**Kick-off: two aircraft actuators**

A regional airline that overhauls its own fleet wants a pair of linear electromechanical actuators: a long in-line unit and a compact two-lane unit. It pays for every repair, so its mechanics must reach the electronics without dismantling the drive. We will make 120 of each a year, to sell at about €12,000 and €18,000.

**Long unit.** Stroke 170 mm at 50 mm/s; 4 kN rated, 5.4 kN peak, both ways. Its 10 mm pins are 683 mm apart when retracted. The forks are 12 mm wide inside, with cheeks of 15 mm radius, and tilt 5° each way. The rear pin is upright and the front one leans 40° from upright. The room is 80 mm square, but 180 mm high within 250 mm of the rear pin. Limits: 15 A, 8 kg.

**Short unit.** Stroke 40 mm at 5 mm/s; 12 kN rated, 16 kN peak, both ways. It swings on two fixed 16 mm stub pins that face each other, ends 52 mm apart, on 20 mm thick brackets, rounded to 15 mm radius and 104 mm apart. The moving pin is 20 mm, in a fork 25 mm wide with cheeks of 22 mm radius that tilts 8° each way; it works 217 to 257 mm from the stub pins' axis. The room is 420 mm along the stub pins, 120 mm deep and 25 mm below their axis. Limit: 12 kg. Either lane alone must give full force and speed. No single break in the moving link may release the load. Each lane has its own plug and 7.5 A breaker; spare wires join the plugs.

**Both.** 28 V DC with 50 V transients, CAN commands, wet bays. They hold their load unpowered, last 100,000 full cycles at rated load, and survive running into their end stops under power. Sizes exclude aircraft plugs.

We are a precision machine shop. There is no money for dies or moulds, and two fitters assemble everything by hand.

## Design

**Two jobs, and what they share**

I start with power. The long unit delivers 4 kN × 50 mm/s = 200 W; the short one 12 kN × 5 mm/s = 60 W. With 28 V and 15 A I have 420 W at most. A sliding lead screw at about 30 % efficiency would want 200 / 0.3 = 670 W, so the long unit needs a ball screw. The short one would want 200 W of the 210 W that its breaker passes, so it gets one too. A ball screw runs backwards under load, so both units need brakes that close without power.

The motors differ, but the electronics needn't. One drive board and one control board, each 52 × 44 mm, serve the long unit and both lanes of the short one. That makes 360 of each a year instead of three small batches, and it helps the price.

**The long unit: everything on one line**

A motor beside the screw is the first idea to test. A 55 mm stator next to a nut flange that is 34 mm across its flats takes 89 mm before any walls, and most of the room is 80 mm high. The taller part near the rear pin I keep for the connectors. So motor, gear and screw share one axis, in a body 70 mm square.

At 4 kN, a 5 mm lead and 90 % efficiency, the screw needs 4,000 × 0.005 / (2π × 0.9) = 3.5 N m. A direct motor of 55 mm diameter would need a stack of about 118 mm, scaled from one that gives 0.84 N m in 28 mm. I take the short motor and one 5:1 planetary stage. The sun is cut on the motor shaft and the ring is pressed into the motor housing. The output is 0.84 × 5 × 0.97 = 4.1 N m, which makes 4.6 kN, or 4.45 kN after about 0.15 kN of seal and guide drag. At 3,000 rpm the rod moves at 50 mm/s.

The 16 × 5 screw turns in two 40° angular-contact bearings, and the nut slides with a stainless rod, 25 mm outside and 18 mm inside. The rod's weakest section is the thread relief, 22 over 18 mm or 126 mm²: 43 MPa at 5.4 kN. As a column the rod is no worry. Were the whole 853 mm between extended pins made of it, it would buckle at about 36 kN. Two bronze pads in grooves of the screw housing stop the nut from turning and take side loads off its balls.

The thrust from the rear eye runs through every housing, including the one with the electronics. That one is open on one side, but its two 9 mm walls see less than 10 MPa, bending included. The screws matter more. At 5.4 kN each of four carries 1.35 kN: 95 MPa in the M5 at the joints, and 154 MPa in the M4 that hold the thrust bearings' retainer against a push.

The extra height near the rear pin takes the connectors and a fused filter board.

**The short unit: a row of drives across the rod**

Only 25 mm is free below the stub pins, and one lane's gearhead, motor and brake are over 100 mm long. They can't hang under the screw. They can lie along the pins, where I have 420 mm, one lane on each side of the rod.

How should two lanes meet? A differential that adds their speeds would halve the speed when one lane dies, and the brief wants all of it. I let both lanes turn one bevel wheel, with one working and the other idling. The wheel sits on the ball nut, so the nut turns and the 25 × 5 screw only slides.

At 12 kN the nut needs 10.6 N m. A 20:1 gearhead and a 3:1 bevel pair give 0.25 × 60 × 0.85 = 12.75 N m from one motor, or 14.4 kN before drag. At 3,600 rpm that is 5 mm/s. The gearhead passes 3.5 N m and is rated for 8. Gearheads and bevel gears are stock items: cutting our own in lots of this size would spend the price aim on gears that can be bought.

The screw moves with the rod, so an M8 tie bolt through its hollow core can back it up. The bolt joins the rod to a steel slider under the screw's tail and holds them together if the screw breaks. The slider runs in a finned sump, takes the nut's torque and meets a 3 mm rubber buffer at each end.

The stub pins are fixed and face each other, so a finished unit can't slide onto both. Instead each lug slides onto its stub pin first, and the unit is then lowered and screwed to both. In a 16 kN pull, each of the four M6 lug screws carries 4 kN before any prying, which must be worked out, with the screws' fatigue, before release.

**Material and process at 120 a year**

Even a €20,000 die would add €167 to each casting in the first year, and the bearing seats would still need boring. So housings are milled from billet, mostly 6061. The short unit's centre housing and top cap are stainless 303, which follows the steel bearings more closely than aluminium as the temperature changes. Eye plate, lugs and rod end are 17-4PH, bought aged so that nothing warps after machining. Shafts, pins and bushes are turned. Flat covers are laser-cut.

**Wires, water and the way back in**

No cable crosses a moving joint. In the long unit the leads run forward through slots and a drilled way; in the short one, through ducts in the housings. Each drive board sheds its heat through a gap pad into a housing. The long unit's covers close on a 1.5 mm O-ring cord in a groove 1.15 mm deep, a squeeze of 23 %. Most other flanges have sealant.

The fitters build the long unit from its screw housing outward: screw and nut, thrust bearings, planet carrier, front cap, then the complete motor. The driver for the motor's front screws passes through tapped holes at the back, which the next housing's screws then fill. Electronics and covers come last.

Repair needs little of this. Thirteen screws open the long unit's boards and nine its fuse. On the short unit, six screws free the left end lid, with its desiccant and the boards behind it. Five free the right cover, and two others keep that motor in place meanwhile. The rod end has two grease nipples.

**Check against the memo**

*Long unit*
- Rated force: met by calculation, 4.45 kN. Peak force: needs 1.0 N m for a short time; to be tested.
- Speed: met by calculation, 50 mm/s.
- Stroke: met, with 0.5 mm spare at each end. Both buffers are 3.5 mm thick; at 4 mm they would stand exactly 170 mm apart in travel, and the programmed limits would have to stop short of the full stroke.
- Pins and tilt: met, 683 mm apart when retracted; the front eye, the wider one, swings to 5.9 mm where the fork allows 6.
- Room: met, 70 mm square and 154 mm high at the box, which ends 214 mm from the rear pin.
- Current: to be tested. Mass: estimated at about 7.7 kg. Pockets take 86 cm³ out of the screw housing's far wall and floor and 15 cm³ out of the steel eye plate, 0.35 kg together; without them it would be about 8 kg. The estimate may be 4 % low, which would bring it right up to the limit; to be weighed.
- An aiding load returns about 170 W to a 50 W resistor for 3.4 s a stroke. It relies on pauses; to be tested. Without them it averages 85 W, so a temperature sensor bonded to it makes the controller halve the speed both ways until it cools, which brings 43 W. The rod never stops for it, but half speed misses the 50 mm/s. This stays open: the airline must say how often the unit moves under such a load, and without enough pauses it needs a larger resistor.

*Short unit*
- Rated force and speed on one lane: met by calculation if drag, the idling lane's included, stays under 2.4 kN; to be tested. Peak force: needs 0.28 N m before drag; to be tested.
- Stroke: met, with 0.5 mm spare at each end. Pin distances: met, 217 to 257 mm.
- Tilt: met, 12.0 mm of 12.5.
- Room: met without the clutches, 372 × 106 mm and 17 mm below the axis. If the room is centred on the rod, the left lane has no length left for its clutch. Its boards must go below the brake, as on the right, which leaves each clutch 210 − 162 = 48 mm.
- Mass: estimated at 10 kg without the clutches; they and the doubled rod end may add 2 kg at most. To be weighed.
- Breaker: the motor gives 0.25 × 377 = 94 W, or 3.4 A before losses, brakes and an opened clutch; to be tested. An aiding load feeds about 50 W back into the supply; I have to ask the airline whether its aircraft can take that.
- Loss of a lane: met only if a lane loses its supply or its controller. The working lane frees the other brake through the spare wires, so pulling the dead lane's plug leaves that brake on. A shorted bridge would drag on the good lane, and a jammed gearhead would stop both. Each lane needs a spring-closed clutch between gearhead and pinion, which the other lane opens through wires inside the unit; its length and price are to be worked out. An interlock must keep one of the two closed, since the load would run free with both open.
- Single break: partly missed. The tie bolt covers the screw and its joint with the rod, but the rod's outer end and the rod end have no second path. The rod end must become two plates round its bearing, each good for 16 kN alone, and the tie bolt must run on through the rod to hold them. The model below lacks this change, the clutches with their interlock and the new place for the left lane's boards; the short unit's release waits for all three, and for the sums on its lug screws.

*Both*
- Holding: met. The rated loads drive back with less than 0.6 and 0.15 N m against brakes of 2 and 0.5 N m.
- Life: the ball screws reach about 565,000 and 174,000 cycles, from (13.5/4)³ and (16.9/12)³ million turns. Bearings, seals, bushes and gears are to be tested.
- End stops: to be tested. The long unit's run-in force is still to be worked out. I estimate 24 kN for the short unit's run-in. Its tie bolt, which stops the rod at full extension, yields at 30 kN, and its eight M3 sump screws of class 12.9 yield at 44 kN. I trust the sump's floor least, so it is 6 mm thick throughout: at 3.5 mm its bending stress would be three times as high. It ends 17 mm below the stub pins' axis.
- Transients, CAN commands and water: to be tested.
- Access to the electronics: met for the boards and the fuse, behind 5 to 13 cover screws with the drive left whole. Not shown for the short unit's two bulk capacitors, whose leads run through the motor housings; a way to change them must be worked out.
- Price: not costed. Shared boards, stock gears and the absence of dies serve it.

design.py (build123d, millimetres) builds the pieces and their assembly, and ends with product, the parts list, where each made piece names the folder of its shop programs. Its other words: bodies: what moves as one, the first standing still; joins: how the copies of a body hold; joints: a tree, each at 0 in the pose drawn; stops: copies that meet at the end of a range; couples: gears, screws, belts and cables; cables: drawn only; order: each copy with the way it comes from, and how far; show: about six seconds of the product at work; stands: false if it is held, hung or bolted down; planet: wheels on a carrier; part_of: the larger machine; yearly: how many are made in a year; spec: the ratings, loads, sizes and flows of such a product; drives: what moves each axis; tools: tool points with their payload; unit: two parts of one bought reducer or screw. Part 1 of 4:

FILE: design.py
"""Two aircraft electromechanical actuators: A, the long in-line unit, and B, the compact two-lane unit."""

import math
from functools import cache

from build123d import *


UNIT_A = Pos(0, 0, 50)  # on A's axis, at the back of its electronics housing
UNIT_B = Pos(295, 120, 37.3) * Rot(-19, -16, 11)  # on B's datum
X, Y, Z = Vector(1, 0, 0), Vector(0, 1, 0), Vector(0, 0, 1)
LOW = (Align.CENTER, Align.CENTER, Align.MIN)
CUT = Mode.SUBTRACT


def corners(u, v):
    return [(a * u, b * v) for a in (-1, 1) for b in (-1, 1)]


def around(radius, angles):
    return [(radius * math.cos(math.radians(a)), radius * math.sin(math.radians(a))) for a in angles]


# ---- Threads, fits and the units that both actuators share
PITCH = {2: 0.4, 2.5: 0.45, 3: 0.5, 4: 0.7, 5: 0.8, 6: 1, 8: 1.25}  # ISO 261, coarse
CLEARANCE = {2: 2.4, 2.5: 2.9, 3: 3.4, 4: 4.5, 5: 5.5, 6: 6.6, 8: 9}  # ISO 273, medium
COUNTERBORE = {2.5: 5, 3: 6.5, 4: 7.5, 5: 9.5, 6: 11}  # for ISO 4762 heads
COUNTERSINK = 2.24  # ISO 10642 head, as a multiple of the thread
LEAD_IN = 0.5  # chamfer on bores and spigots
SLIP = 0.04  # play of a spigot, taken off the shaft
PRESS = 0.04  # interference of a spherical bearing, taken off its bore
PIN_SLOT = {3: (3.02, 4, 3.5), 4: (4.02, 5, 5.5)}  # width, length and depth of the slot for the second of two dowels
BUSH_PRESS, BUSH_CLOSES = 0.06, 0.04  # interference of a bronze bush, and what its bore loses as it goes in
SEAL_CORD, SEAL_GROOVE, SEAL_LAND = 1.5, (2, 1.15), 1  # cover seals: squeezed 23 % in a groove that they fill to 77 %
SCREW_LEAD = 5  # both ball screws
BOARD_W, BOARD_H, BOARD_T = 52, 44, 1.6  # drive and control boards
BOARD_HOLES = corners(22, 18)
BOARD_NOTCH = (12, 5)  # leads pass through it
STANDOFF_LOW, STANDOFF_HIGH = 6, 27  # the high one clears a mated power plug and the bend of its wires
HEAT_BOSS, GAP_PAD_T = (-17, 17, -3, 6, 2), 1.5  # under the bridge's transistors; the pad is sold 2 thick and squeezed to this
POWER_PLUG, BRAKE_PLUG, SIGNAL_PLUG = 17.6, 8, 5.7  # mated heights of Micro-Fit 3.0, PH and PicoBlade
POWER_SOCKET = 9.9  # height of the Micro-Fit header: a lead runs down inside its plug to the crimp there
# Plugs on the boards: place and height
DRIVE_PLUGS = {"supply": (-13.5, -15.8, POWER_PLUG), "motor": (0, 11.5, POWER_PLUG), "brake": (12.8, 18, BRAKE_PLUG), "resistor": (-12.4, 17.3, POWER_PLUG), "link": (21.5, -2, SIGNAL_PLUG)}
CONTROL_PLUGS = {"bus": (-19, 0, SIGNAL_PLUG), "encoder": (-10, 13.5, SIGNAL_PLUG), "stroke": (12, 13.5, SIGNAL_PLUG), "link": (17.5, -2, SIGNAL_PLUG), "heat": (-19, -9.5, SIGNAL_PLUG)}
FILTER_PLUGS = {"in": (-20, -2, POWER_PLUG), "out": (20, 0, POWER_PLUG)}  # one row of four in and two rows of two out, so that the leads can't be swapped
DRIVE_BOARD_AT = STANDOFF_LOW
CONTROL_BOARD_AT = STANDOFF_LOW + BOARD_T + STANDOFF_HIGH
BRAKE_ANGLES = (90, 210, 330)
ENCODER_HOLES = [(-14, 0), (14, 0)]
KEY_SMALL, KEY_LARGE = (2, 8, 1.2), (3, 10, 1.8)  # DIN 6885 A: width, length, depth in the shaft

# ---- Unit A: stations along its axis
SIDE = 70  # the square section
HALF = SIDE / 2
EDGE_R = 3
REAR_EYE_X, PLATE_X, PLATE_T = -42, -5, 13
PLATE_POCKET = (20, 7, 7)  # above and below the rear eye, to save weight: half width, distance from the axis, depth
BRAKE_X, MOTOR_X, SCREW_X, CAP_X, CAP_T = 191, 222, 311, 593, 16
FRONT_EYE_X, FRONT_EYE_ROLL = 641, 40
A_STROKE = 170
SECTION_BOLTS, REAR_SCREW_SEAT = corners(27, 27), 6.5  # M5, and M6 from the back of the brake housing
REAR_SPIGOT_D, SECTION_SPIGOT_D = 30, 62
EYE_BEARING = (10, 22, 12, 7, 18)  # ISO 12240-1 series G, GE10 FW: bore, outside, ball width, ring width, sphere
REAR_EYE_D, REAR_EYE_T = 29, 9  # both heads are narrower than the ball, so that they tilt 5 degrees in a fork that clamps it
FRONT_EYE_D, FRONT_EYE_T = 38, 8.6
RIB_GROOVE = (2.5, 0.6)  # width and depth of the grooves between the ribs
WIRE_SLOT = ((9, 16.5), (16, 27.5), 7.5)  # way for the leads past the brake: from, to, width
SENSOR_WAY = (-17, 27.5)
# electronics housing
YELLOW_FROM, YELLOW_TO, COVER_T = 6, 178, 2.5
YELLOW_SCREWS = [(x, z) for x in (37, 73, 109, 145) for z in (-31, 31)] + [(x, z) for x in (10, 174) for z in (-17.5, 17.5)] + [(13, 31)]
BAY = (15, 169, -26, 26, 8.5)  # from, to, bottom, top, corner radius
BAY_RIB_Y, BAY_FLOOR_Y, BAY_RIB_W = 25, 31, 8
A_BOARDS_X = 125
RESISTOR_HOLES = [(37, -10.5), (77, 10.5)]
RESISTOR_SENSOR = (72, -12.2)  # bonded to a free corner of the resistor's flange
BAY_SCREWS = corners(19, 13)  # M5, from the bay into the brake housing's neck, at 3 N m with locking compound; their driver comes through the rear wall
NECK_L, NECK_WALL, NECK_PLAY, ENCODER_ROOM_D = 14, 13.5, 0.2, 36
NECK_POCKET = (8, 3.5)  # diameter and depth of the pocket in that wall for each brake screw's head
BONDING_SCREW, LEDGE = (184, -23), (20.5, 2)  # on the housing's front flange; the ledge's near edge and height
# connector box
BOX_FROM, BOX_TO, BOX_HALF, BOX_H, BOX_PLATE_T = 3, 172, 20, 58, 3
ORANGE_H = 55
ORANGE_SCREWS = [(x, 51.8) for x in (57, 116)] + [(x, 4) for x in (35, 55, 116)] + [(x, z) for x in (7, 168) for z in (14, 45)]
RECEPTACLE_X = (24, 97, 148)
RECEPTACLE_SHELLS = {"small": (23, 33), "large": (29, 37)}  # shell and flange
RECEPTACLE_THREAD = 22  # M22 x 1.5
KEY_SCREW_Y = -15.8
BREATHER_X = 57
BOX_PLATE_SCREWS = [(x, y) for x in (8, 50, 122, 167) for y in (-13.5, 13.5)]
BOX_SCREWS = [(x, y) for x in RECEPTACLE_X for y in (-7, 3)]
BOX_OPENING = (12, 163, 9, 46.5, 5.5)  # from, to, floor, roof, corner radius
BOX_WIRE_X, BOX_WIRE_D = (76, 124), 14
FILTER_X, FILTER_Z, FILTER_W, FILTER_H, FILTER_Y = 122, 28, 66, 26, 14
FILTER_HOLES = corners(29, 9)
A_BRAKE = (56, 29, 48, 8, 5, 14, 10)  # outside, length, screw circle, bore, disc, hub, hub length
A_MOTOR = (55, 28, 36, 26)  # outside, stack, air gap circle, rotor bore
WINDING, HALL_T = 4, 2.5  # overhang of the end windings, and the Hall sensor board on them
A_WAVE, B_WAVE = (21.6, 17.8, 0.3, 1.2), (14.6, 12, 0.2, 1)  # wave washers: outside, bore, sheet, working height
A_SHIELD_X, A_SHIELD_T, A_STACK_X = 220, 10, 240
A_REAR_BEARING_X, A_FRONT_BEARING_X = 223, 273
MODULE, SUN_TEETH, PLANET_TEETH, RING_TEETH, BACKLASH = 0.7, 18, 27, 72, 0.06  # 5:1
GEAR_CASE = 0.15  # depth of the case on the teeth of sun and planets
PLANET_ANGLES = (0, 120, 240)
PLANET_BORE, PLANET_PIN_D = 9.99, 6  # 10 N6 and 6 h6, as a drawn cup HK0608 asks: 0.01 to 0.04 of running clearance
PLANET_PIN_HOLE, PLANET_PIN_PRESS = 5, 0.02  # the pins' ends are pressed in up to their shoulders
PLANET_ORBIT = MODULE * (SUN_TEETH + PLANET_TEETH) / 2
RING_X, RING_W, RING_D, RING_PRESS = 287.5, 10, 57, 0.06
PLANET_X, PLANET_W, CARRIER_X, CHEEK_X, CARRIER_D = 288.5, 8, 297, 285, 44
RETAINER_X, THRUST_X, THRUST_SHIM = 307, 320, 0.5  # the gap is 0.5 to 1.0; a shim of 1.2 is peeled until the retainer clamps the outer rings
RETAINER_SCREWS = around(22, (45, 135, 225, 315))
RELIEF = (10, 77, 12.5, 22.5)  # screw pockets of the motor housing: from, to, width, floor
SIDE_GROOVES, TOP_GROOVES = (33, 62, 68), (16, 24, 33, 62)
TOP_PANEL = (38, 57, -16, 16, 3)  # as deep as the grooves
# screw housing and rod
SHEET_T, SHEET_BEND_R = 2, 3
CHANNEL, CHANNEL_FLOOR = (33, 272, -26, 26, 5.5), -27  # from, to, near and far wall, corner radius; the corners stay 2.2 behind the nut's flange
CHANNEL_STEP, CHANNEL_LOW_R = -14, 8.5  # at the front, and below the flange's widest part, a larger cutter finishes the corners
WINDOW, WINDOW_L = (58, 44, 6), 28  # the nut carrier goes in through it
WAY_CUTTER, WAY_DEPTH, WAY_FROM, WAY_PLAY = 32, 2.5, 49.5, 0.2  # a groove in each wall guides a pad
WHITE_SIDE_SCREWS = [(14 + 37 * k, -31) for k in range(8)]
WHITE_TOP_SCREWS = [(x, 31) for x, _ in WHITE_SIDE_SCREWS[1:]] + [(24, -3)]
INSERT_X, INSERT_Y, INSERT_L, INSERT_W = 50, 11, 29, 17
CAP_SCREWS = corners(26, 26)
FLOOR_POCKET, WALL_POCKET = ((16, 266, -24, 26, 5), 4), ((16, 266, -24, 24, 5), 3)  # cut from outside to save weight; 4 of the floor stays, and of the wall 3.5 behind a pad's groove and 3 beside the window
A_SHOULDER_X, A_TIP_X, A_NUT_X, NUT_CARRIER_X = 340, 579, 348, 358
NUT_CARRIER = (54, 44, 40)  # length, width, height
A_NUT = (30, 50, 49, 10, 34)  # SFI 1605 ball nut: body, length, flange, flange thickness, across its flats
NUT_SCREWS = around(19.5, (30, 150, 210, 330))
PAD_X, PAD_L, PAD_H, PAD_T = 5, 38, 30, 6.35  # guide pads
PAD_SCREWS, PAD_TAP = [(12, -9.5), (26, 9.5)], 6.5
MAGNET_X = 34
A_ROD_X, A_ROD_END, A_ROD_D, A_ROD_BORE = 399, 616, 25, 18
BUFFER, A_OVERRUN = (40, 27, 3.5), 0.5  # 90 Shore A; the programmed limits act first, with this free travel past each
CAP_SPIGOT = 7

# ---- Unit B: z up the rod from a datum just above the trunnion axis, x along the modules
TRUNNION_Z = -7
B_CENTRES, B_BACK, B_OUT = 220, 10, 30  # datum to rod end, and the working stroke each way from there
B_OVERRUN, B_BUFFER_T = 0.5, 3  # free travel past the programmed limits, and the buffer at each end of it
CORE = 38  # half the centre housing
CORE_BOTTOM, CORE_TOP, LANE_Z = 36, 106, 76
FLOOR_HOLE_D, FLOOR_RELIEF_D, FLOOR_RELIEF = 26.5, 52, 0.5  # the floor under the lower nut bearing is the upper stop
B_BEARING = (35, 62, 14)  # 7007
B_BEARING_SEAT = B_BEARING[1] - 0.02  # 62 N7
B_LOWER_BEARING_Z, B_UPPER_BEARING_Z, WHEEL_Z = 43, 89, 61
B_SHIM = 1  # chosen in steps of 0.1 and lapped to set the nut bearings' preload
BEVEL_MODULE, WHEEL_TEETH, PINION_TEETH, BEVEL_FACE, BEVEL_SHIFT = 1.25, 48, 16, 8, 0.35  # 3:1
WHEEL_PINS = around(24, (90, 270))
GEARHEAD_RATIO = 20
LANE_BOLTS = corners(29.5, 16)  # M5
LANE_SPIGOT_D, GEARHEAD_D, GEARHEAD_FLANGE_D = 48, 42, 56
GEARHEAD_SCREWS = around(24.5, (30, 150, 270))
PINION_BEARING, PINION_BEARING_X, PINION_SHIM = (17, 26, 7), 32.5, 0.5  # 3803; the shim behind it sets the mesh
NOSE_D, NOSE_LIP, NOSE_LIP_D = 31, 1, 24  # the gear housing reaches into the centre housing to hold that bearing
GEAR_HOUSING_L = 46
LANE_MOTOR_X = CORE + GEAR_HOUSING_L
B_MOTOR = (50, 8, 35, 26)  # outside, stack, air gap circle, rotor bore
B_BRAKE = (46, 25, 40, 6, 4, 10.5, 8)  # outside, length, screw circle, bore, disc, hub, hub length
B_STACK_AT, B_SHIELD_AT, B_SHIELD_T, B_SHIELD_SIDE = 10, 28, 6, 54  # from the motor housing's joint face
B_SHIELD_SCREWS = corners(21.5, 21.5)
B_BRAKE_X = LANE_MOTOR_X + B_SHIELD_AT + B_SHIELD_T
B_SHAFT_X, B_SHAFT_L, PINION_KEY_X = 70, 81, 34.5
# right lane; y and z from its axis
RIGHT_MOTOR_L, FLANGE_T, SLOTTED_L = 20, 8, 58
RIGHT_EARS = [(-39, -26), (39, -26), (-33, -81), (33, -81), (25, 38)]
RIGHT_TOP, RIGHT_BOTTOM, RIGHT_HALF = 34, -81, 36
SLOTTED_HALF, SLOTTED_WALL, SLOTTED_R = 31, 2.5, 10.5
RIGHT_MOTOR_SCREWS, RIGHT_MOTOR_SEAT = [(-22, -52), (22, -52)], 7.5  # they hold the motor while the cover is off
COVER_PINS = [(-32, 10), (32, -60)]
VENT_L, VENT_DEPTH = 15, 4  # blind slots
VENT_Z = [-1 + 3.8 * k for k in range(8)] + [-14 - 3.8 * k for k in range(12)]
RIGHT_BOARDS_Z, CAPACITOR_Z = -52, -49
# left lane; its y points to the front
LEFT_MOTOR_L, PALE_L = 41, 82
LEFT_TOP, LEFT_BOTTOM = 43, -66
LEFT_MOTOR_SCREWS = [(-33, 8), (33, 8), (-15, -54), (15, -54)]
PALE_SCREWS = [(-33, -7), (33, -7)]
PALE_PINS = [(-32, -30), (32, -30)]
PALE_HOLES = [(34, z) for z in (14, 3, -20, -33)]
PALE_HALF, PALE_CREST = CORE - 1, 20
PALE_OUTLINE = [(17, LEFT_BOTTOM - 1, 5), (PALE_HALF, -42, 5), (PALE_HALF, 24, 4), (PALE_CREST, 33, 6.5), (PALE_CREST, 45, 6)]
PALE_ROOM = (27.5, -47, 22)  # half width, floor and roof of the rooms on both sides of the bulkhead
BULKHEAD_X, BULKHEAD_T, PALE_BOARDS_Z = 28, 5, -14  # the boards stand on it and face the lid
PALE_RECEPTACLE = (58, -24)
DUCT_Z = 34
DESICCANT, DESICCANT_L = (-12, 12, -59, -45, 6.8), 30  # bonded to the end lid, and comes out with it
END_LID_T, END_LID_SCREWS = 2.5, [(side * y, z) for y, z in ((20, -53), (31, -20), (12, 28)) for side in (-1, 1)]
LEFT_CAN, LEFT_CAN_Z = (16, 25), -48  # the left lane's bulk capacitor
SIDE_COVER = (4, 40, -2, 27)
SIDE_COVER_SCREWS = [(x, z) for x in (8, 35) for z in (2, 23)]
STRAP_SCREW, EARTH_SCREWS = (19, -12), [(30, -26), (79, -26)]
FLUTES, FLUTE_FOOT, FLUTE_DEPTH = [(2, 11), (24, 39)], -3, 0.8  # down the front of the motor housing
TIE_SCREWS = [(-29, 34.5), (29, 34.5)]
LID_X, LID_T, LID_SCREWS = 14, 3, [(side * y, z) for y, z in ((24, -41), (18, -61)) for side in (-1, 1)]
# centre
FRONT_PLATE = (72, 50, 2, 74)  # width, height, thickness, height of its middle
FRONT_PLATE_SCREWS = corners(32, 21)
DATA_PLATE, DATA_PLATE_AT = (46, 26, 1), (-2, 6)
DATA_PLATE_SCREWS = [(-20, 0), (20, 0)]
CAP_BOLTS = corners(22, 29)
DECK_H, TURRET_H, TURRET_D, TURRET_FACE_X = 13, 33, 56, 31
SENSOR_Z = 125
TUBE_D, TUBE_L = 24, 47
TUBE_SCREWS = [(-14.5, -7), (14.5, 7)]
JUNCTION_L, JUNCTION_HALF = 26, 15
JUNCTION_SCREWS = [(-14, -15.5), (-14, 15.5)]
FLANGE_RECEPTACLE_HOLES = corners(10.3, 10.3)  # MIL-DTL-38999 shell 11
LOBE = ((-51, 44), (-72, 32))  # centre and diameter of its two rounds
LOBE_H = 16
LOBE_NOTCH = (14, 12)  # the left stroke sensor passes through it in a grommet
LOBE_SCREWS = [(-76, -20.5), (-76, 20.5)]
FINS, FIN_PITCH, FIN_T, FIN_HALF, FIN_BOTTOM = 9, 4.5, 1.7, 36, -24  # the floor under the lower stop is 6 thick
SUMP_FLANGE_T, SUMP_POCKET = 6, (32, 44, 6.5)
SUMP_SCREWS, SUMP_PINS = corners(22.5, 26) + corners(22.5, 32.5), [(-14, -31), (14, 31)]  # they hold the lower stop against a stalled motor
SLIDER_T, SLIDER_PLAY, SLIDER_PINS = 7, 0.4, [(0, -9), (0, 9)]
SLIDER_Z = CORE_BOTTOM - B_BUFFER_T - B_OVERRUN - B_OUT - SLIDER_T
SUMP_FLOOR = SLIDER_Z - B_BACK - B_OVERRUN - B_BUFFER_T
LUG_X, LUG_T, LUG_W, LUG_BORE = 26, 12, 24, 18  # the bush takes a 16 mm trunnion pin
LUG_POCKET, LUG_CROSS_HOLE = (5, 19, -10, 7, 3.5), (15.5, 3.5, 4)  # in each cheek; a cotter through the holes lies over the pin
LUG_FLANGE_T, LUG_SCREWS, LUG_PIN = 12, [(6, -27.5), (6, 27.5)], (7, 11)
B_ROD_Z, B_ROD_D, B_ROD_SHOULDER, B_ROD_STUD = 88, 28, 154, 185
B_MAGNET, B_MAGNET_AT = (14, 8.5, 18), 19  # in the rod, level with the stroke sensors at mid stroke
ROD_END_D, ROD_END_T, ROD_END_SHANK, ROD_END_FLATS = 50, 18, 55, 29  # the head of ISO 12240-4 series K: it tilts 8 degrees in a fork that clamps the ball
ROD_END_BEARING = (20, 38, 25, 16, 33)  # bore, outside, ball width, ring width, sphere
NIPPLE_Y, NIPPLE_Z, COLLAR = ROD_END_D / 2, -16, (20, 6.2, 2)


# ---- Sketch and feature helpers
def across(x):
    """Sketch plane square to x: u is y, v is z, and it extrudes toward +x."""
    return Plane.YZ.offset(x)


def beside(y):
    """Sketch plane square to y: u is x, v is z, and it extrudes toward -y."""
    return Plane.XZ.offset(-y)


def level(z):
    return Plane.XY.offset(z)


def spots(plane, places):
    return [plane.from_local_coords(p) for p in places]


def pad(u0, u1, v0, v1, radius=0, mode=Mode.ADD):
    with Locations(((u0 + u1) / 2, (v0 + v1) / 2)):
        if radius:
            RectangleRounded(abs(u1 - u0), abs(v1 - v0), radius, mode=mode)
        else:
            Rectangle(abs(u1 - u0), abs(v1 - v0), mode=mode)


def slot(start, end, width):
    way = Vector(end) - Vector(start)
    with Locations(Vector(start) + way / 2):
        SlotCenterToCenter(way.length, width, rotation=math.degrees(math.atan2(way.Y, way.X)))


def outline(points, mode=Mode.ADD):
    """A polygon through (u, v) or (u, v, corner radius)."""
    ends, edges = [], []
    for before, corner, after in zip(points[-1:] + points[:-1], points, points[1:] + points[:1]):
        at, radius = Vector(corner[:2]), corner[2] if len(corner) > 2 else 0
        back, on = (Vector(before[:2]) - at).normalized(), (Vector(after[:2]) - at).normalized()
        half = math.radians(back.get_angle(on)) / 2
        ends.append((at + back * radius / math.tan(half), at + on * radius / math.tan(half)))
        if radius:
            edges.append(Edge.make_three_point_arc(ends[-1][0], at + (back + on).normalized() * radius * (1 / math.sin(half) - 1), ends[-1][1]))
    edges += [Edge.make_line(a[1], b[0]) for a, b in zip(ends, ends[1:] + ends[:1]) if (a[1] - b[0]).length > 1e-6]
    shape = Face(Wire(edges))
    add(shape if shape.normal_at().Z > 0 else -shape, mode=mode)


def both_sides(half):
    return half + [(-u, *rest) for u, *rest in reversed(half)]


def contour(profile):
    """(radius, z) corners of a turned profile given as (diameter, z) or (diameter, z, chamfer)."""
    points, out = [Vector(p[0] / 2, p[1]) for p in profile], []
    for before, at, after, given in zip(points[-1:] + points[:-1], points, points[1:] + points[:1], profile):
        out += [at + (other - at).normalized() * given[2] for other in (before, after)] if len(given) > 2 else [at]
    return [(p.X, p.Y) for p in out]


def turn(profile, mode=Mode.ADD):
    """Revolves a turned profile about z."""
    with BuildSketch(Plane.XZ, mode=Mode.PRIVATE) as section:
        outline(contour(profile))
    revolve(section.sketch, Axis.Z, mode=mode)


def tube(outside, inside, low, high, edge=0):
    """Profile of a plain ring, with its outer edges chamfered if edge is given."""
    broken = (edge,) if edge else ()
    return [(inside, low), (outside, low, *broken), (outside, high, *broken), (inside, high)]


def sink(places, way, profile, mode=CUT):
    """Cuts a round feature at each place; the profile is (diameter, depth) from its mouth inward along way."""
    wall = [(0, profile[0][1])] + [(d / 2, depth) for d, depth in profile] + [(0, profile[-1][1])]
    tool = Solid.revolve(Face(Wire.make_polygon([(r, 0, depth) for r, depth in wall])), 360, Axis.Z)
    add([tool.moved(Location(Plane(Vector(p), z_dir=way))) for p in places], mode=mode)


def drill(places, way, d, depth):
    sink(places, way, [(d, 0), (d, depth)])


def bore(places, way, *steps):
    """A stepped bore of (diameter, depth) steps with a lead-in at its mouth."""
    profile, top = [(steps[0][0] + 2 * LEAD_IN, 0)], LEAD_IN
    for d, depth in steps:
        profile += [(d, top), (d, depth)]
        top = depth
    sink(places, way, profile)


def spigot(place, way, d, height):
    sink([place], way, [(d - SLIP, 0), (d - SLIP, height - LEAD_IN), (d - SLIP - 2 * LEAD_IN, height)], Mode.ADD)


def tap(places, way, size, depth, pitch=None):
    """Blind tapped holes, drilled on past the thread."""
    pitch = pitch or PITCH[size]
    sink(places, way, [(size, 0), (size, depth), (size - pitch, depth), (size - pitch, depth + 2 * pitch)])


def counterbore(places, way, size, seat, depth):
    sink(places, way, [(COUNTERBORE[size], 0), (COUNTERBORE[size], seat), (CLEARANCE[size], seat), (CLEARANCE[size], depth)])


def countersink(places, way, size, depth):
    head, hole = COUNTERSINK * size, CLEARANCE[size]
    sink(places, way, [(head, 0), (hole, (head - hole) / 2), (hole, depth)])


def pin_slot(face, pins, size):
    """A slot for the second dowel that points at the first: it clocks the piece, and takes up the error in their spacing"""
    width, length, depth = PIN_SLOT[size]
    first, second = map(Vector, pins)
    half = (second - first).normalized() * (length - width) / 2
    with BuildSketch(face, mode=Mode.PRIVATE) as cut:
        slot(second - half, second + half, width)
    extrude(cut.sketch, amount=depth, both=True, mode=CUT)


def keyway(key, shaft_d, z):
    """A closed keyway on the +y side of a shaft along z."""
    width, length, depth = key
    with BuildSketch(beside(shaft_d / 2), mode=Mode.PRIVATE) as cut:
        with Locations((0, z)):
            SlotOverall(length, width, rotation=90)
    extrude(cut.sketch, amount=depth, mode=CUT)


def flank(teeth, module, radius, extra):
    """Half the angle that an involute tooth spans at a radius; extra is added to its thickness on the pitch circle."""
    pitch_r, pressure = teeth * module / 2, math.radians(20)
    there = math.acos(min(pitch_r * math.cos(pressure) / radius, 1))
    return (math.pi * module / 2 + extra) / (2 * pitch_r) + math.tan(pressure) - pressure - math.tan(there) + there


def toothed(teeth, root_r, tip_r, extra):
    """A face with involute teeth of MODULE, the first of them on +u."""
    foot = max(root_r, teeth * MODULE / 2 * math.cos(math.radians(20)))
    edges, step = [], 2 * math.pi / teeth
    for k in range(teeth):
        def at(radius, side, k=k):
            angle = k * step + side * flank(teeth, MODULE, radius, extra)
            return Vector(radius * math.cos(angle), radius * math.sin(angle))
        for side in (-1, 1):
            edges.append(Edge.make_three_point_arc(at(foot, side), at((foot + tip_r) / 2, side), at(tip_r, side)))
            if foot > root_r:
                edges.append(Edge.make_line(at(root_r, side), at(foot, side)))
        edges += [Edge.make_line(at(tip_r, -1), at(tip_r, 1)), Edge.make_line(at(root_r, 1), at(root_r, -1, k + 1))]
    shape = Face(Wire(edges))
    return shape if shape.normal_at().Z > 0 else -shape


def spur(teeth):
    return toothed(teeth, MODULE * (teeth / 2 - 1.25), MODULE * (teeth / 2 + 1), -BACKLASH)


def ring_gaps():
    return toothed(RING_TEETH, MODULE * (RING_TEETH / 2 - 0.85), MODULE * (RING_TEETH / 2 + 1.25), BACKLASH)


def wire_slots(sides=(-1, 1)):
    (y0, z0), (y1, z1), width = WIRE_SLOT
    for side in sides:
        slot((side * y0, z0), (side * y1, z1), width)


def waist_grooves(x0, x1):
    """The groove at mid height on both sides of unit A."""
    width, depth = RIB_GROOVE
    with BuildSketch(across(x0), mode=Mode.PRIVATE) as cut:
        for side in (-1, 1):
            pad(side * HALF, side * (HALF - depth), -width / 2, width / 2)
    extrude(cut.sketch, amount=x1 - x0, mode=CUT)


def grown(opening, by):
    u0, u1, v0, v1, radius = opening
    return u0 - by, u1 + by, v0 - by, v1 + by, radius + by


def seal_groove(face, opening):
    """The groove of a cover's seal, round an opening in a face."""
    with BuildSketch(face, mode=Mode.PRIVATE) as cut:
        pad(*grown(opening, SEAL_LAND + SEAL_GROOVE[0]))
        pad(*grown(opening, SEAL_LAND), CUT)
    extrude(cut.sketch, amount=-SEAL_GROOVE[1], mode=CUT)


def heat_boss(face):
    """Rises from the face that a stack of boards stands on, up to the gap pad under the bridge."""
    with BuildSketch(face, mode=Mode.PRIVATE) as boss:
        pad(*HEAT_BOSS)
    extrude(boss.sketch, amount=STANDOFF_LOW - GAP_PAD_T)


def bearing_seat(bearing, place, way, thickness):
    """Seat of a spherical bearing, central in an eye; the ring stops on a lip."""
    _, outside, _, width, _ = bearing
    bore([place], way, (outside - PRESS, (thickness + width) / 2), (outside - 2, thickness))


# ---- Unit A: made pieces
def make_eye_plate():
    eye_x = REAR_EYE_X - PLATE_X
    with BuildPart() as part:
        with BuildSketch(across(-PLATE_T)):
            RectangleRounded(SIDE, SIDE, EDGE_R)
        extrude(amount=PLATE_T)
        with BuildSketch(level(0)):
            r = REAR_EYE_D / 2
            outline([(-PLATE_T, -22), (-PLATE_T, 22), (-PLATE_T - 0.5, 22), (-PLATE_T - 0.5, r, 6.5), (eye_x - r, r, r), (eye_x - r, -r, r), (-PLATE_T - 0.5, -r, 6.5), (-PLATE_T - 0.5, -22)])
        extrude(amount=REAR_EYE_T / 2, both=True)
        spigot((0, 0, 0), X, REAR_SPIGOT_D, 3 - PLATE_X)
        bearing_seat(EYE_BEARING, (eye_x, 0, REAR_EYE_T / 2), -Z, REAR_EYE_T)
        counterbore(spots(across(-PLATE_T), SECTION_BOLTS), X, 5, 6, PLATE_T)
        half, inner, depth = PLATE_POCKET
        with BuildSketch(across(-PLATE_T)):  # these pockets run out at the plate's edges, so that they drain
            for side in (-1, 1):
                pad(-half, half, side * inner, side * (HALF + 5), 4)
        extrude(amount=depth, mode=CUT)
    return part.part


def make_spacer_plate():
    with BuildPart() as part:
        with BuildSketch():
            RectangleRounded(SIDE - 1, SIDE - 1, EDGE_R)
            Circle(REAR_SPIGOT_D / 2 + 0.25, mode=CUT)
            with Locations(*SECTION_BOLTS):
                Circle(CLEARANCE[5] / 2, mode=CUT)
        extrude(amount=-PLATE_X)
    return part.part


def make_electronics_housing():
    start, end, bottom, top, radius = BAY
    board_holes = [(A_BOARDS_X + u, v) for u, v in BOARD_HOLES]
    ribs = sorted({x for x, _ in board_holes + RESISTOR_HOLES})
    with BuildPart() as part:
        with BuildSketch(across(0)):
            Rectangle(SIDE, SIDE)
        extrude(amount=BRAKE_X)
        with BuildSketch(beside(HALF)):  # ledge along the far edge; it runs out behind the box
            outline([(BOX_TO - 12, HALF), (BRAKE_X, HALF), (BRAKE_X, HALF + LEDGE[1]), (BOX_TO, HALF + LEDGE[1])])
        extrude(amount=HALF - LEDGE[0])
        with BuildSketch(beside(-HALF)):  # the cover lies flush in this rebate
            pad(YELLOW_FROM, YELLOW_TO, -HALF, HALF)
        extrude(amount=-COVER_T, mode=CUT)
        with BuildSketch(beside(BAY_RIB_Y)):  # electronics bay
            pad(*BAY)
        extrude(amount=SIDE, mode=CUT)
        seal_groove(beside(COVER_T - HALF), BAY)
        with BuildSketch(beside(BAY_FLOOR_Y)):  # pockets between the ribs that carry boards and resistor
            for x0, x1 in zip([start] + [x + BAY_RIB_W / 2 for x in ribs], [x - BAY_RIB_W / 2 for x in ribs] + [end]):
                if not x0 < A_BOARDS_X < x1:
                    pad(x0, x1, bottom, top, radius)
        extrude(amount=BAY_FLOOR_Y - BAY_RIB_Y, mode=CUT)
        bore([(BRAKE_X, 0, 0)], -X, (SECTION_SPIGOT_D, NECK_L + NECK_PLAY), (ENCODER_ROOM_D, 26))
        heat_boss(beside(BAY_RIB_Y).shift_origin((A_BOARDS_X, BAY_RIB_Y, 0)))
        with BuildSketch(across(BRAKE_X)):
            wire_slots()
        extrude(amount=-26, mode=CUT)
        bore([(0, 0, 0)], X, (REAR_SPIGOT_D, 10))
        waist_grooves(YELLOW_TO, BRAKE_X)
        tap(spots(across(0), SECTION_BOLTS), X, 5, 9.5)
        drill(spots(across(end), BAY_SCREWS), X, CLEARANCE[5], BRAKE_X - end)
        drill(spots(across(0), BAY_SCREWS), X, CLEARANCE[5], start)  # for their driver; the spacer plate closes them
        tap([(*BONDING_SCREW, HALF)], -Z, 3, 4.8)
        tap(spots(beside(COVER_T - HALF), YELLOW_SCREWS), Y, 2.5, 6.5)
        tap(spots(beside(BAY_RIB_Y), board_holes + RESISTOR_HOLES), Y, 3, 6.8)
        drill(spots(level(HALF), BOX_SCREWS), -Z, 4, HALF - top + 3)  # tapped through
        drill([(x, 0, HALF) for x in BOX_WIRE_X], -Z, BOX_WIRE_D, HALF - top + 3)
    return part.part


def flat_cover(x0, x1, z0, z1, screws):
    with BuildPart() as part:
        with BuildSketch():
            pad(x0, x1, z0, z1, 0.5)
        extrude(amount=COVER_T)
        countersink(spots(level(COVER_T), screws), -Z, 2.5, COVER_T)
    return part.part


def make_yellow_cover():
    return flat_cover(YELLOW_FROM + 0.2, YELLOW_TO - 0.2, -HALF, HALF, YELLOW_SCREWS)


def make_orange_cover():
    return flat_cover(BOX_FROM, BOX_TO, 0.2, ORANGE_H - 0.2, ORANGE_SCREWS)


def make_connector_box():
    start, end, floor, roof, radius = BOX_OPENING
    filter_holes = [(FILTER_X + u, FILTER_Z + v) for u, v in FILTER_HOLES]
    with BuildPart() as part:
        with BuildSketch():
            pad(BOX_FROM, BOX_TO, -BOX_HALF, BOX_HALF)
        extrude(amount=BOX_H)
        with BuildSketch(beside(-BOX_HALF)):
            pad(BOX_FROM, BOX_TO, 0, ORANGE_H)
        extrude(amount=-COVER_T, mode=CUT)
        with BuildSketch(beside(FILTER_Y - 2)):
            pad(*BOX_OPENING)
        extrude(amount=2 * BOX_HALF, mode=CUT)
        seal_groove(beside(COVER_T - BOX_HALF), BOX_OPENING)
        with BuildSketch(beside(BOX_HALF - 3)):  # deeper between the filter board's lands
            pad(start, filter_holes[0][0] - 3.5, floor, roof, radius)
            pad(filter_holes[0][0] + 3.5, filter_holes[-1][0] - 3.5, floor, roof, radius)
        extrude(amount=BOX_HALF - 1 - FILTER_Y, mode=CUT)
        sink([(x, 0, BOX_H) for x in RECEPTACLE_X], -Z, [(35, 0), (35, 1), (29.5, 1), (29.5, BOX_H - roof + 3)])  # clear the key screws and jam nuts
        drill([(BREATHER_X, 0, BOX_H)], -Z, 9, BOX_H - roof)
        drill([(x, 0, 0) for x in BOX_WIRE_X], Z, BOX_WIRE_D, floor)
        drill(spots(level(0), BOX_SCREWS), Z, CLEARANCE[4], floor)
        tap(spots(level(BOX_H), BOX_PLATE_SCREWS), -Z, 3, 6)
        tap(spots(beside(COVER_T - BOX_HALF), ORANGE_SCREWS), Y, 2.5, 6.5)
        tap(spots(beside(FILTER_Y - 2), filter_holes), Y, 3, 5.2)
    return part.part


def make_connector_plate():
    with BuildPart() as part:
        with BuildSketch():
            pad(BOX_FROM + 0.5, BOX_TO - 0.5, 1 - BOX_HALF, BOX_HALF - 1, 2)
            with Locations(*[(x, 0) for x in RECEPTACLE_X]):
                Circle(RECEPTACLE_THREAD / 2 + 0.2, mode=CUT)
            with Locations(*BOX_PLATE_SCREWS):
                Circle(CLEARANCE[3] / 2, mode=CUT)
        extrude(amount=BOX_PLATE_T)
        drill([(x, KEY_SCREW_Y, 0) for x in RECEPTACLE_X], Z, 2.5, BOX_PLATE_T)  # tapped through
        drill([(BREATHER_X, 0, 0)], Z, 8, BOX_PLATE_T)  # tapped through, M8 x 0.75
    return part.part


def make_brake_housing():
    length = MOTOR_X - BRAKE_X
    with BuildPart() as part:
        with BuildSketch(across(0)):
            RectangleRounded(SIDE, SIDE, EDGE_R)
        extrude(amount=length)
        spigot((0, 0, 0), -X, SECTION_SPIGOT_D, NECK_L)
        bore([(length, 0, 0)], -X, (SECTION_SPIGOT_D, MOTOR_X - A_SHIELD_X), (A_BRAKE[0] + 1, length + NECK_L - NECK_WALL), (ENCODER_ROOM_D, length + NECK_L))
        with BuildSketch(across(-NECK_L)):
            wire_slots()
        extrude(amount=length + NECK_L, mode=CUT)
        drill(spots(across(NECK_WALL - NECK_L), around(A_BRAKE[2] / 2, [-a for a in BRAKE_ANGLES])), -X, *NECK_POCKET)
        drill(spots(across(-NECK_L), BAY_SCREWS), X, 5, NECK_WALL)  # tapped through
        counterbore(spots(across(0), SECTION_BOLTS), X, 6, REAR_SCREW_SEAT, length)
        waist_grooves(0, length)
    return part.part


def make_motor_housing():
    length, (start, end, width, inner_z), (groove_w, groove_deep) = SCREW_X - MOTOR_X, RELIEF, RIB_GROOVE
    stack_end, seat_end = A_STACK_X + A_MOTOR[1] - MOTOR_X, A_FRONT_BEARING_X + 5 - MOTOR_X
    with BuildPart() as part:
        with BuildSketch(across(0)):
            RectangleRounded(SIDE, SIDE, EDGE_R)
        extrude(amount=length)
        bore([(0, 0, 0)], X, (SECTION_SPIGOT_D, A_SHIELD_X + A_SHIELD_T - MOTOR_X), (A_MOTOR[0] + 0.05, stack_end), (A_MOTOR[0] - 2.4, seat_end - 5), (24, seat_end), (21, seat_end + 3))
        bore([(length, 0, 0)], -X, (RING_D, SCREW_X - RING_X), (RING_D - 4, length - seat_end - 3))
        with BuildSketch(across(0)):
            wire_slots([1])
        extrude(amount=17, mode=CUT)
        for z in (inner_z, -HALF):  # pockets for the screws' heads
            with BuildSketch(level(z)):
                for y in {y for y, _ in SECTION_BOLTS}:
                    pad(start, end, y - width / 2, y + width / 2, 2)
            extrude(amount=HALF - inner_z, mode=CUT)
        waist_grooves(0, length)
        with BuildSketch(level(0)):
            for x in SIDE_GROOVES:
                for side in (-1, 1):
                    pad(x - groove_w / 2, x + groove_w / 2, side * HALF, side * (HALF - groove_deep))
        extrude(amount=HALF, both=True, mode=CUT)
        with BuildSketch(beside(0)):
            for x in TOP_GROOVES:
                for side in (-1, 1):
                    pad(x - groove_w / 2, x + groove_w / 2, side * HALF, side * (HALF - groove_deep))
        extrude(amount=SECTION_BOLTS[-1][0], both=True, mode=CUT)
        with BuildSketch(level(HALF)):
            pad(*TOP_PANEL)
        extrude(amount=-groove_deep, mode=CUT)
        drill(spots(across(0), SECTION_BOLTS), X, 6, start + 2)  # tapped through; the front screws' driver passes here first
        drill(spots(across(length), SECTION_BOLTS), -X, CLEARANCE[5], length - end + 2)
        drill([(0, *SENSOR_WAY)], X, 5.1, length)
        drill([(RING_X + RING_W / 2 - MOTOR_X, 0, HALF)], -Z, 4, 8)  # tapped through for the ring gear's lock screw
        drill([(A_SHIELD_X + 6.5 - MOTOR_X, 0, -HALF)], Z, 4, 6)  # tapped through for the end shield's lock screw
    return part.part


A_WAVE_AT = A_REAR_BEARING_X - A_WAVE[3] - A_SHIELD_X
A_SHIELD = [(16, 0), (SECTION_SPIGOT_D - SLIP, 0, LEAD_IN), (SECTION_SPIGOT_D - SLIP, A_SHIELD_T, LEAD_IN), (22, A_SHIELD_T, 0.3), (22, A_WAVE_AT), (16, A_WAVE_AT)]


def make_brake_shield():
    """Carries the rear motor bearing; its back is the brake's friction face"""
    with BuildPart() as part:
        turn(A_SHIELD)
        with BuildSketch():
            (y0, z0), (y1, z1), width = WIRE_SLOT
            for side in (-1, 1):
                slot((side * (y0 + 3 * y1) / 4, (z0 + 3 * z1) / 4), (side * y1, z1), width)
        extrude(amount=A_SHIELD_T, mode=CUT)
        drill(spots(level(0), around(A_BRAKE[2] / 2, [-a for a in BRAKE_ANGLES])), Z, 3, A_SHIELD_T)  # tapped through
        drill([(0, -SECTION_SPIGOT_D / 2, 6.5)], Y, 4.1, 2)  # the lock screw stands in it
    return part.part


A_SHAFT_X = 183
SUN_FROM, SUN_TO = RING_X - A_SHAFT_X, PLANET_X + PLANET_W - A_SHAFT_X
A_SHAFT = [(p[0], p[1] - A_SHAFT_X, *p[2:]) for p in [
    (0, A_SHAFT_X), (6, A_SHAFT_X, 0.3), (6, BRAKE_X), (8, BRAKE_X, 0.4), (8, A_REAR_BEARING_X + 7), (12, A_REAR_BEARING_X + 7), (12, A_STACK_X - 4),
    (29, A_STACK_X - 4), (29, A_STACK_X - 2), (A_MOTOR[3] - 0.03, A_STACK_X - 2), (A_MOTOR[3] - 0.03, A_STACK_X + A_MOTOR[1] + 2, LEAD_IN), (17.5, A_STACK_X + A_MOTOR[1] + 2),
    (17.5, A_FRONT_BEARING_X), (15, A_FRONT_BEARING_X), (15, A_FRONT_BEARING_X + 5.5, 0.4), (10.4, A_FRONT_BEARING_X + 5.5), (10.4, RING_X),
    (MODULE * (SUN_TEETH + 2), RING_X), (MODULE * (SUN_TEETH + 2), PLANET_X + PLANET_W), (0, PLANET_X + PLANET_W)]]
A_BRAKE_KEY_X = A_SHIELD_X - A_BRAKE[6] / 2


def make_sun_shaft():
    """Motor shaft with the sun gear cut on its end"""
    with BuildPart() as part:
        turn(A_SHAFT)
        with BuildSketch(level(SUN_FROM)):
            Circle(10)
            add(spur(SUN_TEETH), mode=CUT)
        extrude(amount=SUN_TO - SUN_FROM, mode=CUT)
        keyway(KEY_SMALL, 8, A_BRAKE_KEY_X - A_SHAFT_X)
    return part.part


def make_planet():
    with BuildPart() as part:
        with BuildSketch():
            add(spur(PLANET_TEETH))
            Circle(PLANET_BORE / 2, mode=CUT)  # needle bearing HK0608
        extrude(amount=PLANET_W)
    return part.part


PIN_END_D, PIN_L = PLANET_PIN_HOLE + PLANET_PIN_PRESS, CARRIER_X + 6 - CHEEK_X
PLANET_PIN = [(0, 0), (PIN_END_D, 0, 0.3), (PIN_END_D, 3), (PLANET_PIN_D, 3), (PLANET_PIN_D, PIN_L - 6), (PIN_END_D, PIN_L - 6), (PIN_END_D, PIN_L, 0.3), (0, PIN_L)]


def make_planet_pin():
    """The needles run on its middle, and its shoulders hold cheek and carrier apart"""
    with BuildPart() as part:
        turn(PLANET_PIN)
    return part.part


def make_ring_gear():
    with BuildPart() as part:
        turn(tube(RING_D + RING_PRESS, 40, 0, RING_W, LEAD_IN))
        with BuildSketch():
            add(ring_gaps())
        extrude(amount=RING_W, mode=CUT)
        with BuildSketch(beside(RING_D / 2 - 0.7)):  # flat for the lock screw
            pad(-10, 10, 0, RING_W)
        extrude(amount=-2, mode=CUT)
    return part.part


CARRIER = [(10, 0, 0.3), (CARRIER_D, 0, LEAD_IN), (CARRIER_D, 6, LEAD_IN), (19, 6), (19, 13, LEAD_IN), (10, 13, 0.3)]
CHEEK = tube(CARRIER_D, 19, 0, 3, 0.3)


def make_planet_carrier():
    with BuildPart() as part:
        turn(CARRIER)
        drill(spots(level(0), around(PLANET_ORBIT, PLANET_ANGLES)), Z, PLANET_PIN_HOLE, 6)  # reamed for the planet pins
        with BuildSketch():
            pad(-KEY_LARGE[0] / 2, KEY_LARGE[0] / 2, 0, 6.4)
        extrude(amount=13, mode=CUT)
        drill([(-CARRIER_D / 2, 0, 3)], X, 3, CARRIER_D / 2)  # tapped through for the set screw
    return part.part


def make_carrier_cheek():
    with BuildPart() as part:
        turn(CHEEK)
        drill(spots(level(0), around(PLANET_ORBIT, PLANET_ANGLES)), Z, PLANET_PIN_HOLE, 3)  # reamed
    return part.part


RETAINER_L = THRUST_X - THRUST_SHIM - RETAINER_X
RETAINER = [(26, 0), (RING_D - SLIP, 0, LEAD_IN), (RING_D - SLIP, SCREW_X - RETAINER_X), (32 - SLIP, SCREW_X - RETAINER_X), (32 - SLIP, RETAINER_L, LEAD_IN), (26, RETAINER_L)]


def make_bearing_retainer():
    """Clamps the thrust bearings and centres the motor housing"""
    with BuildPart() as part:
        turn(RETAINER)
        countersink(spots(level(0), RETAINER_SCREWS), Z, 4, SCREW_X - RETAINER_X)
    return part.part


WAY_Y, WAY_TO, WAY_H = CHANNEL[3] + WAY_DEPTH - WAY_CUTTER / 2, CAP_X - SCREW_X - WINDOW_L + 1, PAD_H + WAY_PLAY


def make_screw_housing():
    length, inner, (start, end, near, far, radius) = CAP_X - SCREW_X, HALF - SHEET_T, CHANNEL
    with BuildPart() as part:
        with BuildSketch(across(0)):  # the chamfer clears the cover's bend
            outline([(-inner, -HALF), (HALF, -HALF), (HALF, inner), (SHEET_BEND_R - inner, inner), (-inner, inner - SHEET_BEND_R)])
        extrude(amount=length)
        with BuildSketch(level(CHANNEL_FLOOR)):
            pad(start, end, near, far, CHANNEL_LOW_R)
        extrude(amount=SIDE, mode=CUT)
        with BuildSketch(level(CHANNEL_STEP)):
            pad(start, end - CHANNEL_LOW_R, near, far, radius)
        extrude(amount=SIDE, mode=CUT)
        with BuildSketch():
            for side in (-1, 1):
                slot((WAY_FROM, side * WAY_Y), (WAY_TO, side * WAY_Y), WAY_CUTTER)
        extrude(amount=WAY_H / 2, both=True, mode=CUT)
        seal_groove(level(inner), CHANNEL)
        for face, (opening, depth) in ((level(-HALF), FLOOR_POCKET), (beside(HALF), WALL_POCKET)):
            with BuildSketch(face):
                pad(*opening)
            extrude(amount=depth, mode=CUT)
        with BuildSketch(across(length)):
            RectangleRounded(*WINDOW)
        extrude(amount=-WINDOW_L, mode=CUT)
        bore([(0, 0, 0)], X, (32, A_SHOULDER_X - SCREW_X), (27, start))  # two thrust bearings 7201 B
        tap(spots(across(0), SECTION_BOLTS), X, 5, 9.3)
        tap(spots(across(0), RETAINER_SCREWS), X, 4, 9.5)
        tap(spots(across(length), CAP_SCREWS), -X, 5, 8)
        tap(spots(beside(-inner), WHITE_SIDE_SCREWS), Y, 2.5, 5)
        tap(spots(level(inner), WHITE_TOP_SCREWS), -Z, 2.5, 5)
        sink([(0, *SENSOR_WAY)], X, [(6, 0), (6, 14), (5.25, 14), (5.25, start + 3)])  # M6 x 0.75 for the stroke sensor
        drill([(length, *SENSOR_WAY)], -X, 4.2, length - end + 3)  # holds the tip of its probe
    return part.part


INSERT_PLACES = [(INSERT_X, -INSERT_Y), (INSERT_X, INSERT_Y)]


def make_white_cover():
    inner = HALF - SHEET_T
    with BuildPart() as part:
        with BuildSketch(across(0.3)):
            outline([(-HALF, -HALF), (-inner, -HALF), (-inner, inner, SHEET_BEND_R), (HALF, inner), (HALF, HALF), (-HALF, HALF, SHEET_BEND_R + SHEET_T)])
        extrude(amount=CAP_X - SCREW_X - 0.6)
        with BuildSketch(level(inner)):
            with Locations(*INSERT_PLACES):
                RectangleRounded(INSERT_L + 0.3, INSERT_W + 0.3, 1.15)
        extrude(amount=SHEET_T, mode=CUT)
        countersink(spots(beside(-HALF), WHITE_SIDE_SCREWS), Y, 2.5, SHEET_T)
        countersink(spots(level(HALF), WHITE_TOP_SCREWS), -Z, 2.5, SHEET_T)
    return part.part


def make_red_insert():
    with BuildPart() as part:
        with BuildSketch():
            RectangleRounded(INSERT_L, INSERT_W, 1)
        extrude(amount=SHEET_T)
        with BuildSketch():  # bonded under the cover
            RectangleRounded(INSERT_L + 3, INSERT_W + 3, 3)
        extrude(amount=-2)
    return part.part


A_BUSH_L, A_SEAL_AT = 13, 8.5
A_BUSH = tube(29 + BUSH_PRESS, A_ROD_D + BUSH_CLOSES, 0, A_BUSH_L, LEAD_IN)


def make_front_cap():
    with BuildPart() as part:
        with BuildSketch(across(0)):
            RectangleRounded(SIDE - 2, SIDE - 2, 5)
        extrude(amount=CAP_T)
        chamfer(part.faces().sort_by(Axis.X)[-1].edges(), 2.5)
        with BuildSketch(across(0)):
            RectangleRounded(WINDOW[0] - 0.06, WINDOW[1] - 0.06, WINDOW[2])
        extrude(amount=-CAP_SPIGOT)
        chamfer(part.faces().sort_by(Axis.X)[0].edges(), LEAD_IN)
        bore([(-CAP_SPIGOT, 0, 0)], X, (29, A_BUSH_L), (A_ROD_D + 0.5, CAP_SPIGOT + CAP_T))
        bore([(CAP_T, 0, 0)], -X, (33, A_SEAL_AT))  # rod seal and wiper
        counterbore(spots(across(CAP_T), CAP_SCREWS), -X, 5, 6.5, CAP_T)
    return part.part


def make_guide_bush():
    with BuildPart() as part:
        turn(A_BUSH)
    return part.part


def make_buffer():
    with BuildPart() as part:
        turn(tube(BUFFER[0], BUFFER[1], 0, BUFFER[2]))
    return part.part


def make_nut_carrier():
    """Joins the ball nut to the rod"""
    length, width, height = NUT_CARRIER
    with BuildPart() as part:
        with BuildSketch(across(0)):
            RectangleRounded(width, height, 2)
        extrude(amount=length)
        bore([(0, 0, 0)], X, (A_NUT[0], A_ROD_X - NUT_CARRIER_X))
        drill([(length, 0, 0)], -X, 24, NUT_CARRIER_X + length - A_ROD_X)  # tapped through, M24 x 1.5; short, yet stronger than the thin tube in it
        tap(spots(across(0), NUT_SCREWS), X, 4, 8)
        for side in (-1, 1):
            tap([(PAD_X + u, side * width / 2, -side * v) for u, v in PAD_SCREWS], Y * -side, 3, PAD_TAP)
        drill([(MAGNET_X, SENSOR_WAY[0], height / 2)], -Z, 6.1, 3)
    return part.part

def make_guide_pad():
    """Runs in a groove of the housing: it keeps the rod from turning, and takes its side loads in both planes off the ball nut"""
    with BuildPart() as part:
        with BuildSketch():
            pad(0, PAD_L, -PAD_H / 2, PAD_H / 2, 2)
        extrude(amount=PAD_T)
        chamfer(part.faces().sort_by(Axis.Z)[-1].edges(), LEAD_IN)
        countersink(spots(level(PAD_T), PAD_SCREWS), -Z, 3, PAD_T)
    return part.part


A_ROD_L, A_ROD_THREAD, A_ROD_SOCKET = A_ROD_END - A_ROD_X, NUT_CARRIER_X + NUT_CARRIER[0] - A_ROD_X, 22
A_ROD = [(A_ROD_BORE, 0, 0.5), (24, 0, 1), (24, A_ROD_THREAD - 3), (22, A_ROD_THREAD - 3), (22, A_ROD_THREAD), (A_ROD_D - 0.05, A_ROD_THREAD), (A_ROD_D - 0.05, A_ROD_L, 1),
         (20, A_ROD_L), (20, A_ROD_L - A_ROD_SOCKET), (18.5, A_ROD_L - A_ROD_SOCKET), (18.5, A_ROD_L - A_ROD_SOCKET - 4), (A_ROD_BORE, A_ROD_L - A_ROD_SOCKET - 4)]
TIP_BUSH = tube(A_ROD_BORE - 0.2, 10, 0, 10, 1)


def make_rod_tube():
    with BuildPart() as part:
        turn(A_ROD)
    return part.part


def make_tip_bush():
    """Steadies the screw's free end in the rod"""
    with BuildPart() as part:
        turn(TIP_BUSH)
    return part.part


FRONT_EYE_SHANK, FRONT_EYE_NECK = 45, 17


def make_front_eye():
    with BuildPart() as part:
        Sphere(FRONT_EYE_D / 2)
        turn([(0, -FRONT_EYE_SHANK), (20, -FRONT_EYE_SHANK, 1.2), (20, -FRONT_EYE_NECK - 3), (17.6, -FRONT_EYE_NECK - 3), (17.6, -10), (0, -10)])  # M20 x 1.5
        for side in (-1, 1):
            with BuildSketch(beside(side * FRONT_EYE_T / 2)):
                pad(-25, 25, -FRONT_EYE_NECK - 2, 25)
            extrude(amount=-side * 20, mode=CUT)
        bearing_seat(EYE_BEARING, (0, FRONT_EYE_T / 2, 0), -Y, FRONT_EYE_T)
    return part.part


def circuit_board(width, height, holes, notch=None):
    with BuildPart() as part:
        with BuildSketch():
            RectangleRounded(width, height, 3)
            if notch:
                pad(-notch[0] / 2, notch[0] / 2, height / 2 - notch[1], height / 2 + 2, 1, CUT)
            with Locations(*holes):
                Circle(1.6, mode=CUT)
        extrude(amount=BOARD_T)
    return part.part


def make_drive_board():
    return circuit_board(BOARD_W, BOARD_H, BOARD_HOLES, BOARD_NOTCH)


def make_control_board():
    return circuit_board(BOARD_W, BOARD_H, BOARD_HOLES, BOARD_NOTCH)


def make_filter_board():
    return circuit_board(FILTER_W, FILTER_H, FILTER_HOLES)


# ---- Unit B: made pieces
LUG_BOLTS = [(side * (LUG_X + u), v) for side in (1, -1) for u, v in LUG_SCREWS]
LUG_PINS = [(side * (LUG_X + LUG_PIN[0]), side * LUG_PIN[1]) for side in (1, -1)]


def make_centre_housing():
    height, lane = CORE_TOP - CORE_BOTTOM, LANE_Z - CORE_BOTTOM
    plate_z, seat = FRONT_PLATE[3] - CORE_BOTTOM, CORE_TOP - B_LOWER_BEARING_Z
    with BuildPart() as part:
        with BuildSketch():
            Rectangle(2 * CORE, 2 * CORE)
        extrude(amount=height)
        bore([(0, 0, height)], -Z, (B_BEARING_SEAT, seat), (FLOOR_RELIEF_D, seat + FLOOR_RELIEF), (FLOOR_HOLE_D, height))
        for side in (-1, 1):
            bore([(side * CORE, 0, lane)], X * -side, (LANE_SPIGOT_D, 2.5), (NOSE_D + 0.5, 13))  # a pinion goes in here
            tap([(side * CORE, y, lane + z) for y, z in LANE_BOLTS], X * -side, 5, 9.3)
        with BuildSketch(beside(-CORE)):  # window to check the bevel mesh
            pad(-16, 16, lane - 12, lane + 10, 5.5)
        extrude(amount=-12, mode=CUT)
        tap([(u, -CORE, plate_z + v) for u, v in FRONT_PLATE_SCREWS], Y, 3, 4.8)
        drill([(DATA_PLATE_AT[0] + u, -CORE, plate_z + DATA_PLATE_AT[1] + v) for u, v in DATA_PLATE_SCREWS], Y, 2.5, 3)  # clear the data plate's screws
        tap(spots(level(height), CAP_BOLTS), -Z, 5, 10.3)
        tap(spots(level(0), LUG_BOLTS), Z, 6, 9.6)
        tap(spots(level(0), SUMP_SCREWS), Z, 3, 7)
        drill(spots(level(0), SUMP_PINS), Z, 3, 3)
        drill(spots(level(0), LUG_PINS), Z, 4, 5)
    return part.part


B_BUSH_L, B_SEAL_L = 16, 5
B_BUSH = tube(32 + BUSH_PRESS, B_ROD_D + BUSH_CLOSES, 0, B_BUSH_L, LEAD_IN)
B_BUSH_Z = CORE_TOP + TURRET_H - B_SEAL_L - 2 - B_BUSH_L
SENSOR_TIP_X = 18.5


def make_top_cap():
    r, sensor, drop = TURRET_D / 2, SENSOR_Z - CORE_TOP, CORE_TOP - B_UPPER_BEARING_Z - B_BEARING[2] - B_SHIM
    with BuildPart() as part:
        with BuildSketch(across(-CORE)):
            outline(both_sides([(CORE, 0), (CORE, DECK_H - 6), (CORE - 6, DECK_H)]))
        extrude(amount=2 * CORE)
        with BuildSketch(level(5)):  # step that the sensor tube lies over
            pad(TURRET_FACE_X, CORE, -CORE, CORE)
        extrude(amount=DECK_H, mode=CUT)
        with BuildSketch(level(DECK_H)):
            outline([(-r, -r + 3, 24), (8, -r + 3, 12), (17, -20, 8), (TURRET_FACE_X, -20), (TURRET_FACE_X, 20), (17, 20, 8), (8, r - 3, 12), (-r, r - 3, 24)])
        extrude(amount=TURRET_H - DECK_H)
        chamfer(part.faces().sort_by(Axis.Z)[-1].edges(), 3.5)
        spigot((0, 0, 0), -Z, B_BEARING_SEAT - SLIP, drop)
        bore([(0, 0, -drop)], Z, (52, 2), (32, B_BUSH_Z + B_BUSH_L - CORE_TOP + drop), (B_ROD_D + 0.6, TURRET_H + drop))
        bore([(0, 0, TURRET_H)], -Z, (36, B_SEAL_L))
        counterbore(spots(level(DECK_H), CAP_BOLTS), -Z, 5, 6, DECK_H)
        tap([(TURRET_FACE_X, y, sensor + z) for y, z in TUBE_SCREWS], -X, 3, 7)
        tap([(-CORE, y, LANE_Z + z - CORE_TOP) for y, z in TIE_SCREWS], X, 4, 7.2)
        for x, way in ((TURRET_FACE_X, -X), (-r, X)):  # M8 x 0.75 for the stroke sensors
            tap([(x, 0, sensor)], way, 8, abs(x) - SENSOR_TIP_X - 2, 0.75)
    return part.part


def make_rod_bush():
    with BuildPart() as part:
        turn(B_BUSH)
    return part.part
